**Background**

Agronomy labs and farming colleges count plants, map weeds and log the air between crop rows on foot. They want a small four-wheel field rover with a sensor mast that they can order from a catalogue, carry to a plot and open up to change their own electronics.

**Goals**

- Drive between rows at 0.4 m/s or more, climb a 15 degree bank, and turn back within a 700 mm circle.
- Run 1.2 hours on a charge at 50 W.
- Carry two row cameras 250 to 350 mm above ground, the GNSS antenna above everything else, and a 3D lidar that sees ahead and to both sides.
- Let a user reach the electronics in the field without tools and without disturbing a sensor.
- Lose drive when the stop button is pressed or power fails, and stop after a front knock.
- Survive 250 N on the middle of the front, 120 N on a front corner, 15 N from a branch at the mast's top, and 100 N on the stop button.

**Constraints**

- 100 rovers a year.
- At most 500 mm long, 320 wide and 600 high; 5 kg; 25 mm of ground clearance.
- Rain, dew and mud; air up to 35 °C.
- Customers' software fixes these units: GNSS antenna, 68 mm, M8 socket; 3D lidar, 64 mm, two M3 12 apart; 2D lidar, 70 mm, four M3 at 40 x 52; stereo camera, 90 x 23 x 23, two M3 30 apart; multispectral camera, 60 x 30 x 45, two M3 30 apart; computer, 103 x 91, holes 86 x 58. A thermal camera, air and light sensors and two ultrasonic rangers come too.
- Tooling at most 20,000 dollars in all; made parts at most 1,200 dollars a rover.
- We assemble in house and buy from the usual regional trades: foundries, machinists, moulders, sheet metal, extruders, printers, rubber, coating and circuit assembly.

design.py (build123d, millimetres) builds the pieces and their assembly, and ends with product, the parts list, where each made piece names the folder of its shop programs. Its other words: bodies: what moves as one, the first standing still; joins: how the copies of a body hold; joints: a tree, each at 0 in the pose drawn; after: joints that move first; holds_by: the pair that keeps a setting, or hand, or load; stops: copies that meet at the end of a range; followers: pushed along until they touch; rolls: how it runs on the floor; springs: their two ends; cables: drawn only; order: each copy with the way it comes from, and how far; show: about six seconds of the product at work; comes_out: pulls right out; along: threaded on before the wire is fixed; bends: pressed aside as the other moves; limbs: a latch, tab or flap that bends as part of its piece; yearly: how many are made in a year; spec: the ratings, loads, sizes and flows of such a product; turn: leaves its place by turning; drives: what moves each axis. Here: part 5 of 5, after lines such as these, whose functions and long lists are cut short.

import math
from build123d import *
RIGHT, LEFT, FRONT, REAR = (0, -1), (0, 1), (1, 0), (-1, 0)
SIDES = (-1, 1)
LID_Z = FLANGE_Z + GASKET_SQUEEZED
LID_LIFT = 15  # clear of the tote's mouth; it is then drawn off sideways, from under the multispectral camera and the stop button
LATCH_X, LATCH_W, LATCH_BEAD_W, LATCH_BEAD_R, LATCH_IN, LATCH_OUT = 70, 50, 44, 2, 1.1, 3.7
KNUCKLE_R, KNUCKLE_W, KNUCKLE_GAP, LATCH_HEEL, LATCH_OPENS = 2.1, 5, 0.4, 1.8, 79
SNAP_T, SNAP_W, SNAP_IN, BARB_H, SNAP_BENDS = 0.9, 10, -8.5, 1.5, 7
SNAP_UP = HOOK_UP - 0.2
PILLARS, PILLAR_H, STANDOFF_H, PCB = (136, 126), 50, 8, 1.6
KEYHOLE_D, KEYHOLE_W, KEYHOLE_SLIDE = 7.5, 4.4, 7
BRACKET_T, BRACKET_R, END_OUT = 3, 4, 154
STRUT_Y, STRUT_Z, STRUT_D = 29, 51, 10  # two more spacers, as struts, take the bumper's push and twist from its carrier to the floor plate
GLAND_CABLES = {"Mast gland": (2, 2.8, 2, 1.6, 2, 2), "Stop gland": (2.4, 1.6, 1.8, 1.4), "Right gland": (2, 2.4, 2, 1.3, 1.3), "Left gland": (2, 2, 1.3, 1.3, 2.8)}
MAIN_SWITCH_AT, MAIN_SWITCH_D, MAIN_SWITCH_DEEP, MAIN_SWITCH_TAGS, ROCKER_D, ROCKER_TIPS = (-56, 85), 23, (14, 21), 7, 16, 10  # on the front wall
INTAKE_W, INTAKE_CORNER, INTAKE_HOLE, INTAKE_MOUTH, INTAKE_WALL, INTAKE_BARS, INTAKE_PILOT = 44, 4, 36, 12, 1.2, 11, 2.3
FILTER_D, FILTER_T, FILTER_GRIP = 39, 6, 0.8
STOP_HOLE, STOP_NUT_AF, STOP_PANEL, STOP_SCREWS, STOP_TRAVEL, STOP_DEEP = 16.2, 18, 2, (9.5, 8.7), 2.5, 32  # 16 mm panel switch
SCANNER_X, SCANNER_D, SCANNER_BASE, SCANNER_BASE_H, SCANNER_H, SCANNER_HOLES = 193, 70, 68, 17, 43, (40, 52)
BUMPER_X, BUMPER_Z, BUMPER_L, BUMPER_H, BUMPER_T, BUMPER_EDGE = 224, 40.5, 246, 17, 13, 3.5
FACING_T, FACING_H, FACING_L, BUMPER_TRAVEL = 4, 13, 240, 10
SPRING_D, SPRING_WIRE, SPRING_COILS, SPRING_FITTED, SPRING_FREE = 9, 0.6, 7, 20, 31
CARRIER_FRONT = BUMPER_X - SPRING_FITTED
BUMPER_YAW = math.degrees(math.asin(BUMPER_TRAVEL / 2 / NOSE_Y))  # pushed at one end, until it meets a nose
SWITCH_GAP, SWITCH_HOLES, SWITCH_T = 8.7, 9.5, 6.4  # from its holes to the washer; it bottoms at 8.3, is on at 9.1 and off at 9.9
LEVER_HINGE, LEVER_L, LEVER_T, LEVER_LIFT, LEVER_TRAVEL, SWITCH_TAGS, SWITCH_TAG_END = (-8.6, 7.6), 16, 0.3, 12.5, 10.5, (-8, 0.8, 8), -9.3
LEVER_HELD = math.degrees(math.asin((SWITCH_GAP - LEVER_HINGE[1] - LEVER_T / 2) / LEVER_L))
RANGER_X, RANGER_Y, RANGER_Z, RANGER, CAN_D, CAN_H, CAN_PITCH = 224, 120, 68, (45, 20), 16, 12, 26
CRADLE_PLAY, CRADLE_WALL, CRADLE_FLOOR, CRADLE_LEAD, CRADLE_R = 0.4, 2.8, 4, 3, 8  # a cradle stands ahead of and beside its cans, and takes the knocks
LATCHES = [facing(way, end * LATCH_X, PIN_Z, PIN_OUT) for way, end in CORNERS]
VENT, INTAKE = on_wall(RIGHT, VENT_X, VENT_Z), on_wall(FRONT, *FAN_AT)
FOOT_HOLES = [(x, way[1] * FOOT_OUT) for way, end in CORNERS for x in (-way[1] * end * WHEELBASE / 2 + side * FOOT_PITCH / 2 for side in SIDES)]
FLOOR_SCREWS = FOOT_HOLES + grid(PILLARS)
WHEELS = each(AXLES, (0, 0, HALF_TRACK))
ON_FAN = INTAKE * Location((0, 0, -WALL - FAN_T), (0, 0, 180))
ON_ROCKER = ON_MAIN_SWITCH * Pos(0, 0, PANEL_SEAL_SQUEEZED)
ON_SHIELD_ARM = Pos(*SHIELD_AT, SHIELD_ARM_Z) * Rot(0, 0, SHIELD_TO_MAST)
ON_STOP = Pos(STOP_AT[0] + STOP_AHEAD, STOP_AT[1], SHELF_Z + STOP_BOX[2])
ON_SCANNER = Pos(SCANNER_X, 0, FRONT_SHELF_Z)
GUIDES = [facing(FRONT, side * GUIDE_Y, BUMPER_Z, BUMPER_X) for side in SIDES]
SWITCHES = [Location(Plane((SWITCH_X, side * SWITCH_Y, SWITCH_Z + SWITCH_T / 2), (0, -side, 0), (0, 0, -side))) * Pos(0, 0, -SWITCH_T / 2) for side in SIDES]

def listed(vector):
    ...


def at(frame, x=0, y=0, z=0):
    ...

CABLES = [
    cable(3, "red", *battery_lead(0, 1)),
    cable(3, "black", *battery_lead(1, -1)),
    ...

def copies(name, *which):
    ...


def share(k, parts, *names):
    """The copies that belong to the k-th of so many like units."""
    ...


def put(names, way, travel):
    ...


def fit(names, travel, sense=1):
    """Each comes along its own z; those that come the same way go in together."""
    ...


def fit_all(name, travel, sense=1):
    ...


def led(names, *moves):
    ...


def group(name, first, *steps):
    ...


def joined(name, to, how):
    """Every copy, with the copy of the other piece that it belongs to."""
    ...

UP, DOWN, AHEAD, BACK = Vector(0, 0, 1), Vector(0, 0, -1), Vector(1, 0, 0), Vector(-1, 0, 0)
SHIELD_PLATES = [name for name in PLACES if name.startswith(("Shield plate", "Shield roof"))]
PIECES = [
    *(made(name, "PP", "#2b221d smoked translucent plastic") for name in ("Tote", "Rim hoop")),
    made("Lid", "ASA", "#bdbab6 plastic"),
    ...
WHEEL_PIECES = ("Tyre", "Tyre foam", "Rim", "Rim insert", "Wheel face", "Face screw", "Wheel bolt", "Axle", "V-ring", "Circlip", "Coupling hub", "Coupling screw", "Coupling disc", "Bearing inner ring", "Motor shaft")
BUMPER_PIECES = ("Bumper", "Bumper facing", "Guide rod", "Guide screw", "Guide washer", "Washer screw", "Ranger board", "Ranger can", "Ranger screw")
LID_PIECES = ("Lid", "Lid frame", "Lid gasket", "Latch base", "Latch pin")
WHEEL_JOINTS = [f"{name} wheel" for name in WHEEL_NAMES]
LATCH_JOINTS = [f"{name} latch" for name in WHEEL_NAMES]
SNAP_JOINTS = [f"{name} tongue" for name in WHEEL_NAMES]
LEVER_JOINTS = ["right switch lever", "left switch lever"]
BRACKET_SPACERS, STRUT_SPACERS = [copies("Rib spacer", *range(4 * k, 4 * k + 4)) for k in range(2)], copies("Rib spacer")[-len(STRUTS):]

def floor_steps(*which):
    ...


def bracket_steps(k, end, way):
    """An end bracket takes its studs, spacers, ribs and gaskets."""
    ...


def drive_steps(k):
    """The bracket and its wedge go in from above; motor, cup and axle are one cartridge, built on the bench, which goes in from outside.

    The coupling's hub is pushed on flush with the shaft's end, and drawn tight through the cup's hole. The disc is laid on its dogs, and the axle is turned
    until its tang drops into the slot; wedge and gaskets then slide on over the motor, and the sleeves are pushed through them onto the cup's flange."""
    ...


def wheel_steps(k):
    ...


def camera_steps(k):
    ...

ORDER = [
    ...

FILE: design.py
    *group("floor", "Floor plate-1", fit_all("Floor stud", 10, -1), fit_all("Floor standoff", 10, -1)),
    *put(["@floor"], UP, 120),
    *fit(STRUT_SPACERS, 15), *fit(share(0, 2, "Strut screw"), 10),  # before the motors cover their screws
    *(step for k in range(4) for step in drive_steps(k)),
    *(step for name in ("Outlet", "Switch seal", "Charge seal") for step in fit_all(name, 8)),
    *fit(["Main switch-1", "Main rocker-1"], 25), *fit_all("Charge socket", 20), *fit_all("Charge nut", 16), *fit_all("Charge cap", 6),
    *put(copies("Inner rib"), UP, 90),
    *group("stop", "Stop box-1", fit_all("Stop nut", 50), put(["Stop switch-1", "Stop head-1"], UP, 35)),
    *group("shield", "Shield plate A-1", fit_all("Air probe", 10), fit_all("Probe nut", 8), *(fit_all(name, 25) for name in SHIELD_PLATES[1:3]),
           put(["Shield arm-1"], UP, 15), fit_all("Shield insert", 10), *(fit_all(name, 15) for name in SHIELD_PLATES[3:]), fit_all("Light sensor", 10), fit_all("Shield screw", 55)),
    *group("lidar", "Lidar arm-1", put(["Lidar base-1", "Lidar window-1", "Lidar cap-1"], UP, 10), fit_all("Lidar screw", 10)),
    *(step for k, case in enumerate(copies("Camera case")) for step in group(f"case {k + 1}", case, fit(copies("Camera pane", k), 5))),
    # The antenna's cable goes through its loose plug, down the empty tube and through the loose foot; gluing and the cross screws come after
    *group("antenna", "Mast plug-1", fit_all("GNSS antenna", 14)),
    *group("mast", "Mast-1", put(["@antenna"], UP, 25), fit_all("Mast foot", 25), put(["Crossbar-1"], DOWN, 160), fit_all("Crossbar screw", 6), camera_steps(0), camera_steps(1),
           put(["@shield"], -ON_SHIELD_ARM.x_axis.direction, 20), put(["@lidar"], AHEAD, 20), fit_all("Mast screw", 22)),
    *group("multispectral", "Camera post-1", fit(copies("Multispectral body") + copies("Multispectral lens"), 10), fit_all("Multispectral screw", 14)),
    # The rear bracket is finished and wired on the bench. It is held off the tote while its leads go through the wall and the glands close round them
    *group("rear", "Rear bracket-1", bracket_steps(0, "Rear", BACK), put(["Mast gusset-1"], BACK, 40), fit_all("Gusset screw", 10), fit(copies("Grommet", 3), 8), put(["@stop"], UP, 20), fit_all("Stop screw", 12),
           fit_all("Status lamp", 15), fit_all("Lamp nut", 12), fit_all("Wireless antenna", 15), fit_all("Antenna nut", 10), put(["@mast"], UP, 22), fit_all("Mast nut", 10),
           put(["@multispectral"], Vector(*RIGHT), 30), fit_all("Post screw", 10), fit(copies("Grommet", 0, 1, 2), 8)),
    *fit(["Mast gland-1", "Stop gland-1"], 8), *put(["@rear"], BACK, 40),
    {"put": copies("Mast tie") + copies("Cable tie"), "in_place": "tied"},
    *group("front", "Front bracket-1", bracket_steps(1, "Front", AHEAD)),
    *put(["@front"], AHEAD, 40), *fit_all("Rib screw", 30),
    *fit_all("Vent cap", 10), *fit_all("Vent washer", 5), *fit_all("Vent screw", 8),
    *fit_all("Intake hood", 10), *fit(["Fan frame-1", "Fan rotor-1"], 5, -1), *fit_all("Fan screw", 22),
    *led(["Vent filter-1"], INTAKE.z_axis.direction * (FILTER_T + 1), INTAKE.y_axis.direction * -INTAKE_W),
    *(step for name in ("Battery tray", "Battery pad", "Terminal block", "Fuse holder", "Fuse", "Converter", "IMU", "GNSS receiver", "Battery socket", "Pillar") for step in put(copies(name), UP, 120)),
    *fit_all("Floor nut", 8), *fit_all("Module screw", 8),
    *floor_steps(*range(len(FOOT_HOLES), len(FLOOR_SCREWS))), *fit_all("Keyhole screw", 8),
    *put(["Battery-1"], UP, 120), *fit_all("Battery plug", 10),
    {"put": copies("Battery strap"), "in_place": "threaded"},
    *group("deck", "Deck-1", fit_all("Deck standoff", 5), fit_all("Standoff screw", 8), fit_all("USB hub", 5), fit_all("Hub screw", 12),
           fit_all("Driver board", 10), fit_all("Controller board", 10), put(["Computer board-1", "Computer cooler-1"], UP, 10), fit_all("Board screw", 8)),
    *led(["@deck"], AHEAD * KEYHOLE_SLIDE, UP * 70), *fit_all("Pillar screw", 10),
    *fit_all("USB plug", 10), *fit_all("Ethernet plug", 13), *fit_all("Power plug", 10),
    *group("stereo", "Thermal case-1", led(["Thermal pane-1"], BACK * 4, DOWN * 20), put(["Thermal core-1"], DOWN, 25), fit(copies("Cable seal", 2), 5), put(["Thermal floor-1"], DOWN, 5),
           put(copies("Stereo camera") + copies("Stereo lens"), DOWN, 20), fit_all("Thermal screw", 8)),
    *put(["@stereo"], AHEAD, 20), *fit_all("Stereo screw", 8),
    *group("bar", "Bumper-1", fit_all("Guide rod", 10, -1), fit_all("Guide screw", 16), fit_all("Bumper facing", 5),
           *(fit(share(k, 2, "Ranger board", "Ranger can"), 15, -1) for k in range(2)), fit_all("Ranger screw", 11)),
    *group("bumper", "Bumper carrier-1", *(put(share(k, 2, "Switch case", "Switch lever"), UP, 10) for k in range(2)), fit_all("Switch screw", 15), fit_all("Bumper buffer", 5),
           fit_all("Bumper spring", 20), put(["@bar"], AHEAD, 60), fit_all("Guide washer", 5), fit_all("Washer screw", 10)),
    *put(copies("Strut gasket"), AHEAD, 30), *put(["@bumper"], AHEAD, 100),
    # The struts' outer screws are dropped in through the shelf's window, and driven from ahead, over the bar
    *(step for side, screw in zip(SIDES, share(1, 2, "Strut screw")) for step in led([screw], AHEAD * (SCANNER_X - END_OUT), Vector(0, -side * STRUT_Y, 0), UP * 30)),
    *put(["Scanner base-1", "Scanner turret-1"], AHEAD, 80), *fit_all("Scanner screw", 18),
    *fit(["Right gland-1", "Left gland-1"], 8),
    *(step for k in range(4) for step in wheel_steps(k)),
    *group("lid", "Lid-1", fit_all("Lid frame", 15, -1), fit_all("Lid gasket", 15, -1), put(copies("Latch base"), UP, 12)),
    *led(["@lid"], UP * LID_LIFT, Vector(*LEFT) * 220),
    *({**step, "turn": {"at": listed(latch.position), "axis": listed(-latch.x_axis.direction), "angle": 45}} for copy, latch in zip(copies("Latch"), LATCHES) for step in fit([copy], 15)),
    *fit_all("Latch pin", 14),
]

product = {
    "name": "PRISM-X field rover",
    "yearly": 100,
    "pieces": {name: entry for piece in PIECES for name, entry in piece.items()},
    "bodies": {
        "frame": ["Tote-1"],
        **{name: share(k, 4, *WHEEL_PIECES) for k, name in enumerate(WHEEL_JOINTS)},
        **{name: copies("Latch", k) for k, name in enumerate(LATCH_JOINTS)},
        **{name: copies("Switch lever", k) for k, name in enumerate(LEVER_JOINTS)},
        "turret": ["Scanner turret-1"],
        "bumper": share(0, 1, *BUMPER_PIECES),
        "stop button": ["Stop head-1"],
        "main switch": ["Main rocker-1"],
        "fan": ["Fan rotor-1"],
        "lid": share(0, 1, *LID_PIECES),
    },
    "joins": [
        *joined("Housing nut", "Motor bracket", "press"),  # nuts, studs and standoffs clinch into the sheet
        *joined("Foot nut", "Motor bracket", "press"),
        *joined("Floor stud", "Floor plate", "press"),
        *joined("Floor standoff", "Floor plate", "press"),
        *([copy, f"{name}-1", "press"] for k, name in enumerate(("Rear bracket", "Front bracket")) for copy in share(k, 2, "Bracket stud")),
        *joined("Rim insert", "Rim", "press"),  # knurled inserts, melted in
        *joined("Shield insert", "Shield arm", "press"),
        *joined("Bearing outer ring", "Bearing housing", "press"),
        *joined("V-ring", "Axle", "press"),  # stretched on, like the foam rings
        *([gasket, strut, "press"] for gasket, strut in zip(copies("Strut gasket"), STRUT_SPACERS)),
        *joined("Circlip", "Axle", "snap"),
        *joined("Coupling hub", "Motor shaft", "clamp"),
        *(join for name in (*GLAND_CABLES, "Outlet", "Main switch") for join in joined(name, "Tote", "snap")),
        *joined("Charge cap", "Charge socket", "press"),
        *joined("Vent filter", "Intake hood", "press"),
        *([copy, host, "press"] for copy, host in zip(copies("Cable seal"), [*copies("Camera back"), "Thermal case-1"])),
        *joined("Latch pin", "Latch base", "press"),
        *joined("Grommet", "Rear bracket", "snap"),
        *joined("Tyre", "Rim", "glue"),
        *joined("Tyre foam", "Rim", "press"),
        *joined("Rim hoop", "Tote", "weld"),  # by hot air along the outer edges, which are clamped flush
        *(join for name in ("Lid frame", "Latch base") for join in joined(name, "Lid", "glue")),
        *joined("Lid gasket", "Lid frame", "glue"),
        *joined("Camera pane", "Camera case", "glue"),
        *(join for name in ("Thermal pane", "Thermal floor") for join in joined(name, "Thermal case", "glue")),
        *joined("Bumper buffer", "Bumper carrier", "glue"),
        *joined("Battery pad", "Battery tray", "glue"),
        *joined("Bumper facing", "Bumper", "glue"),
        *(join for name in ("Mast plug", "Mast foot") for join in joined(name, "Mast", "glue")),
        *joined("Mast tie", "Mast", "tie"),
        *joined("Cable tie", "Mast", "tie"),
        *joined("Battery strap", "Battery", "tie"),  # closed by hook and loop round battery and tray
        *joined("Fuse", "Fuse holder", "press"),  # sprung contacts hold the fuse and the plugs, a catch the Ethernet plug; all pull out by hand
        *joined("Battery plug", "Battery socket", "press"),
        *joined("Ethernet plug", "Computer board", "press"),
        *joined("Power plug", "Computer board", "press"),
        *joined("USB plug", "Computer board", "press"),
    ],

    "joints": [
        *({"name": name, "type": "hinge", "on": "frame", "moves": name, "at": listed(wheel.position), "axis": [0, 1, 0]} for name, wheel in zip(WHEEL_JOINTS, WHEELS)),
        {"name": "turret", "type": "hinge", "on": "frame", "moves": "turret", "at": listed(at(ON_SCANNER, z=SCANNER_BASE_H)), "axis": [0, 0, 1]},
        {"name": "fan", "type": "hinge", "on": "frame", "moves": "fan", "at": listed(ON_FAN.position), "axis": listed(ON_FAN.z_axis.direction)},
        {"name": "bumper", "type": "turn-slide", "on": "frame", "moves": "bumper", "at": [CARRIER_FRONT + BUMPER_TRAVEL / 2, 0, BUMPER_Z], "axis": [-1, 0, 0], "about": [0, 0, 1],
         "range": {"slide": [0, BUMPER_TRAVEL], "turn": listed((-BUMPER_YAW, BUMPER_YAW))}, "after": {"bumper.slide": BUMPER_TRAVEL / 2}},
        *({"name": name, "type": "hinge", "on": "frame", "moves": name, "at": listed(at(switch, *LEVER_HINGE, SWITCH_T / 2)), "axis": listed(-switch.z_axis.direction),
           "range": listed((LEVER_HELD - LEVER_LIFT, LEVER_HELD - LEVER_LIFT + LEVER_TRAVEL))} for name, switch in zip(LEVER_JOINTS, SWITCHES)),
        {"name": "main switch", "type": "hinge", "on": "frame", "moves": "main switch", "at": listed(ON_ROCKER.position), "axis": listed(-ON_ROCKER.x_axis.direction), "range": [0, 2 * ROCKER_TIPS],
         "holds_by": ["Main rocker-1", "Main switch-1"]},
        {"name": "stop button", "type": "slide", "on": "frame", "moves": "stop button", "at": listed(ON_STOP.position), "axis": [0, 0, -1], "range": [0, STOP_TRAVEL], "holds_by": ["Stop head-1", "Stop switch-1"]},
        {"name": "lid", "type": "slide", "on": "frame", "moves": "lid", "at": [0, 0, LID_Z], "axis": [0, 0, 1], "range": [0, LID_LIFT], "comes_out": True, "holds_by": "hand",
         "after": {**dict.fromkeys(SNAP_JOINTS, SNAP_BENDS), **dict.fromkeys(LATCH_JOINTS, LATCH_OPENS)}},
        *({"name": name, "type": "hinge", "on": "lid", "moves": name, "at": listed(latch.position), "axis": listed(-latch.x_axis.direction), "range": [0, LATCH_OPENS],
           "holds_by": [copy, "Rim hoop-1"], "after": {snap: SNAP_BENDS}} for name, snap, copy, latch in zip(LATCH_JOINTS, SNAP_JOINTS, copies("Latch"), LATCHES)),
    ],
    "limbs": [
        {"name": snap, "of": copy, "box": [[-SNAP_W / 2 - 0.3, SNAP_UP - SNAP_T - 0.5, SNAP_IN - 0.5], [SNAP_W / 2 + 0.3, SNAP_UP + BARB_H + 0.5, LATCH_IN - 0.05]], "range": [0, SNAP_BENDS],
         "at": listed(at(latch, 0, SNAP_UP - SNAP_T / 2, LATCH_IN)), "axis": listed(-latch.x_axis.direction)}
        for snap, copy, latch in zip(SNAP_JOINTS, copies("Latch"), LATCHES)
    ],
    "stops": [
        {"joint": "bumper.slide", "at": 0, "between": ["Guide washer-1", "Bumper carrier-1"]},
        {"joint": "bumper.slide", "at": BUMPER_TRAVEL, "between": ["Bumper-1", "Bumper carrier-1"]},
        *({"joint": name, "at": LATCH_OPENS, "between": share(k, 4, "Latch", "Latch base")} for k, name in enumerate(LATCH_JOINTS)),
    ],
    # At rest each washer holds its switch shut; a push lets it open, so that no knock reaches the switch and a broken lead stops the rover too
    "followers": [{"joint": name, "between": share(k, 2, "Switch lever", "Guide washer"), "toward": -1} for k, name in enumerate(LEVER_JOINTS)],
    "bends": [[copy, "Bumper-1"] for copy in copies("Bumper buffer")],
    "springs": [{"copy": copy, "from": ["frame", listed(at(guide, z=-SPRING_FITTED))], "to": ["bumper", listed(guide.position)]} for copy, guide in zip(copies("Bumper spring"), GUIDES)],
    "rolls": {"along": [1, 0, 0], "wheels": [[name, tyre] for name, tyre in zip(WHEEL_JOINTS, copies("Tyre"))]},
    "drives": [  # a wheel's peak is the driver's current limit, and its speed that without load
        *({"joint": name, "by": share(k, 4, "Motor case", "Motor shaft"), "rated": 0.6, "peak": 1, "speed": 490} for k, name in enumerate(WHEEL_JOINTS)),
        {"joint": "turret", "by": ["Scanner base-1", "Scanner turret-1"], "rated": 0.01, "peak": 0.02, "speed": 3600},
    ],
    "cables": CABLES,
    "order": ORDER,
    "show": [
        {"move": {"roll": 400, "turret": 1080, "fan": 3600}, "seconds": 2.5, "steady": True},
        {"move": {"bumper.slide": BUMPER_TRAVEL, "turret": 1260}, "seconds": 0.5},
        {"move": {"bumper.slide": 0, "roll": 0, "turret": 2160}, "seconds": 2.5},
        {"move": {"stop button": STOP_TRAVEL}, "seconds": 0.5},
    ],
    "spec": {
        "grams": 3900,
        "volts": 14.8, "watts": 50, "run_hours": 1.2,
        "loads": [
            {"on": "GNSS antenna-1", "newtons": 15, "way": [-1, 0, 0]},  # a branch; from 8 N the rover tips, onto its skid
            {"on": "Bumper facing-1", "newtons": 250, "way": [-1, 0, 0]},  # the buffers are home; four wheels push with 60 N at most
            {"on": "Bumper-1", "newtons": 120, "way": [-1, 0, 0], "at": [RANGER_X + PCB + CAN_H + CRADLE_LEAD, -RANGER_Y - CAN_PITCH / 2, RANGER_Z - CAN_D / 2 - 2]},  # a cradle meets a post at full speed
            {"on": "Stop head-1", "newtons": 100, "way": [0, 0, -1]},
        ],
    },
}
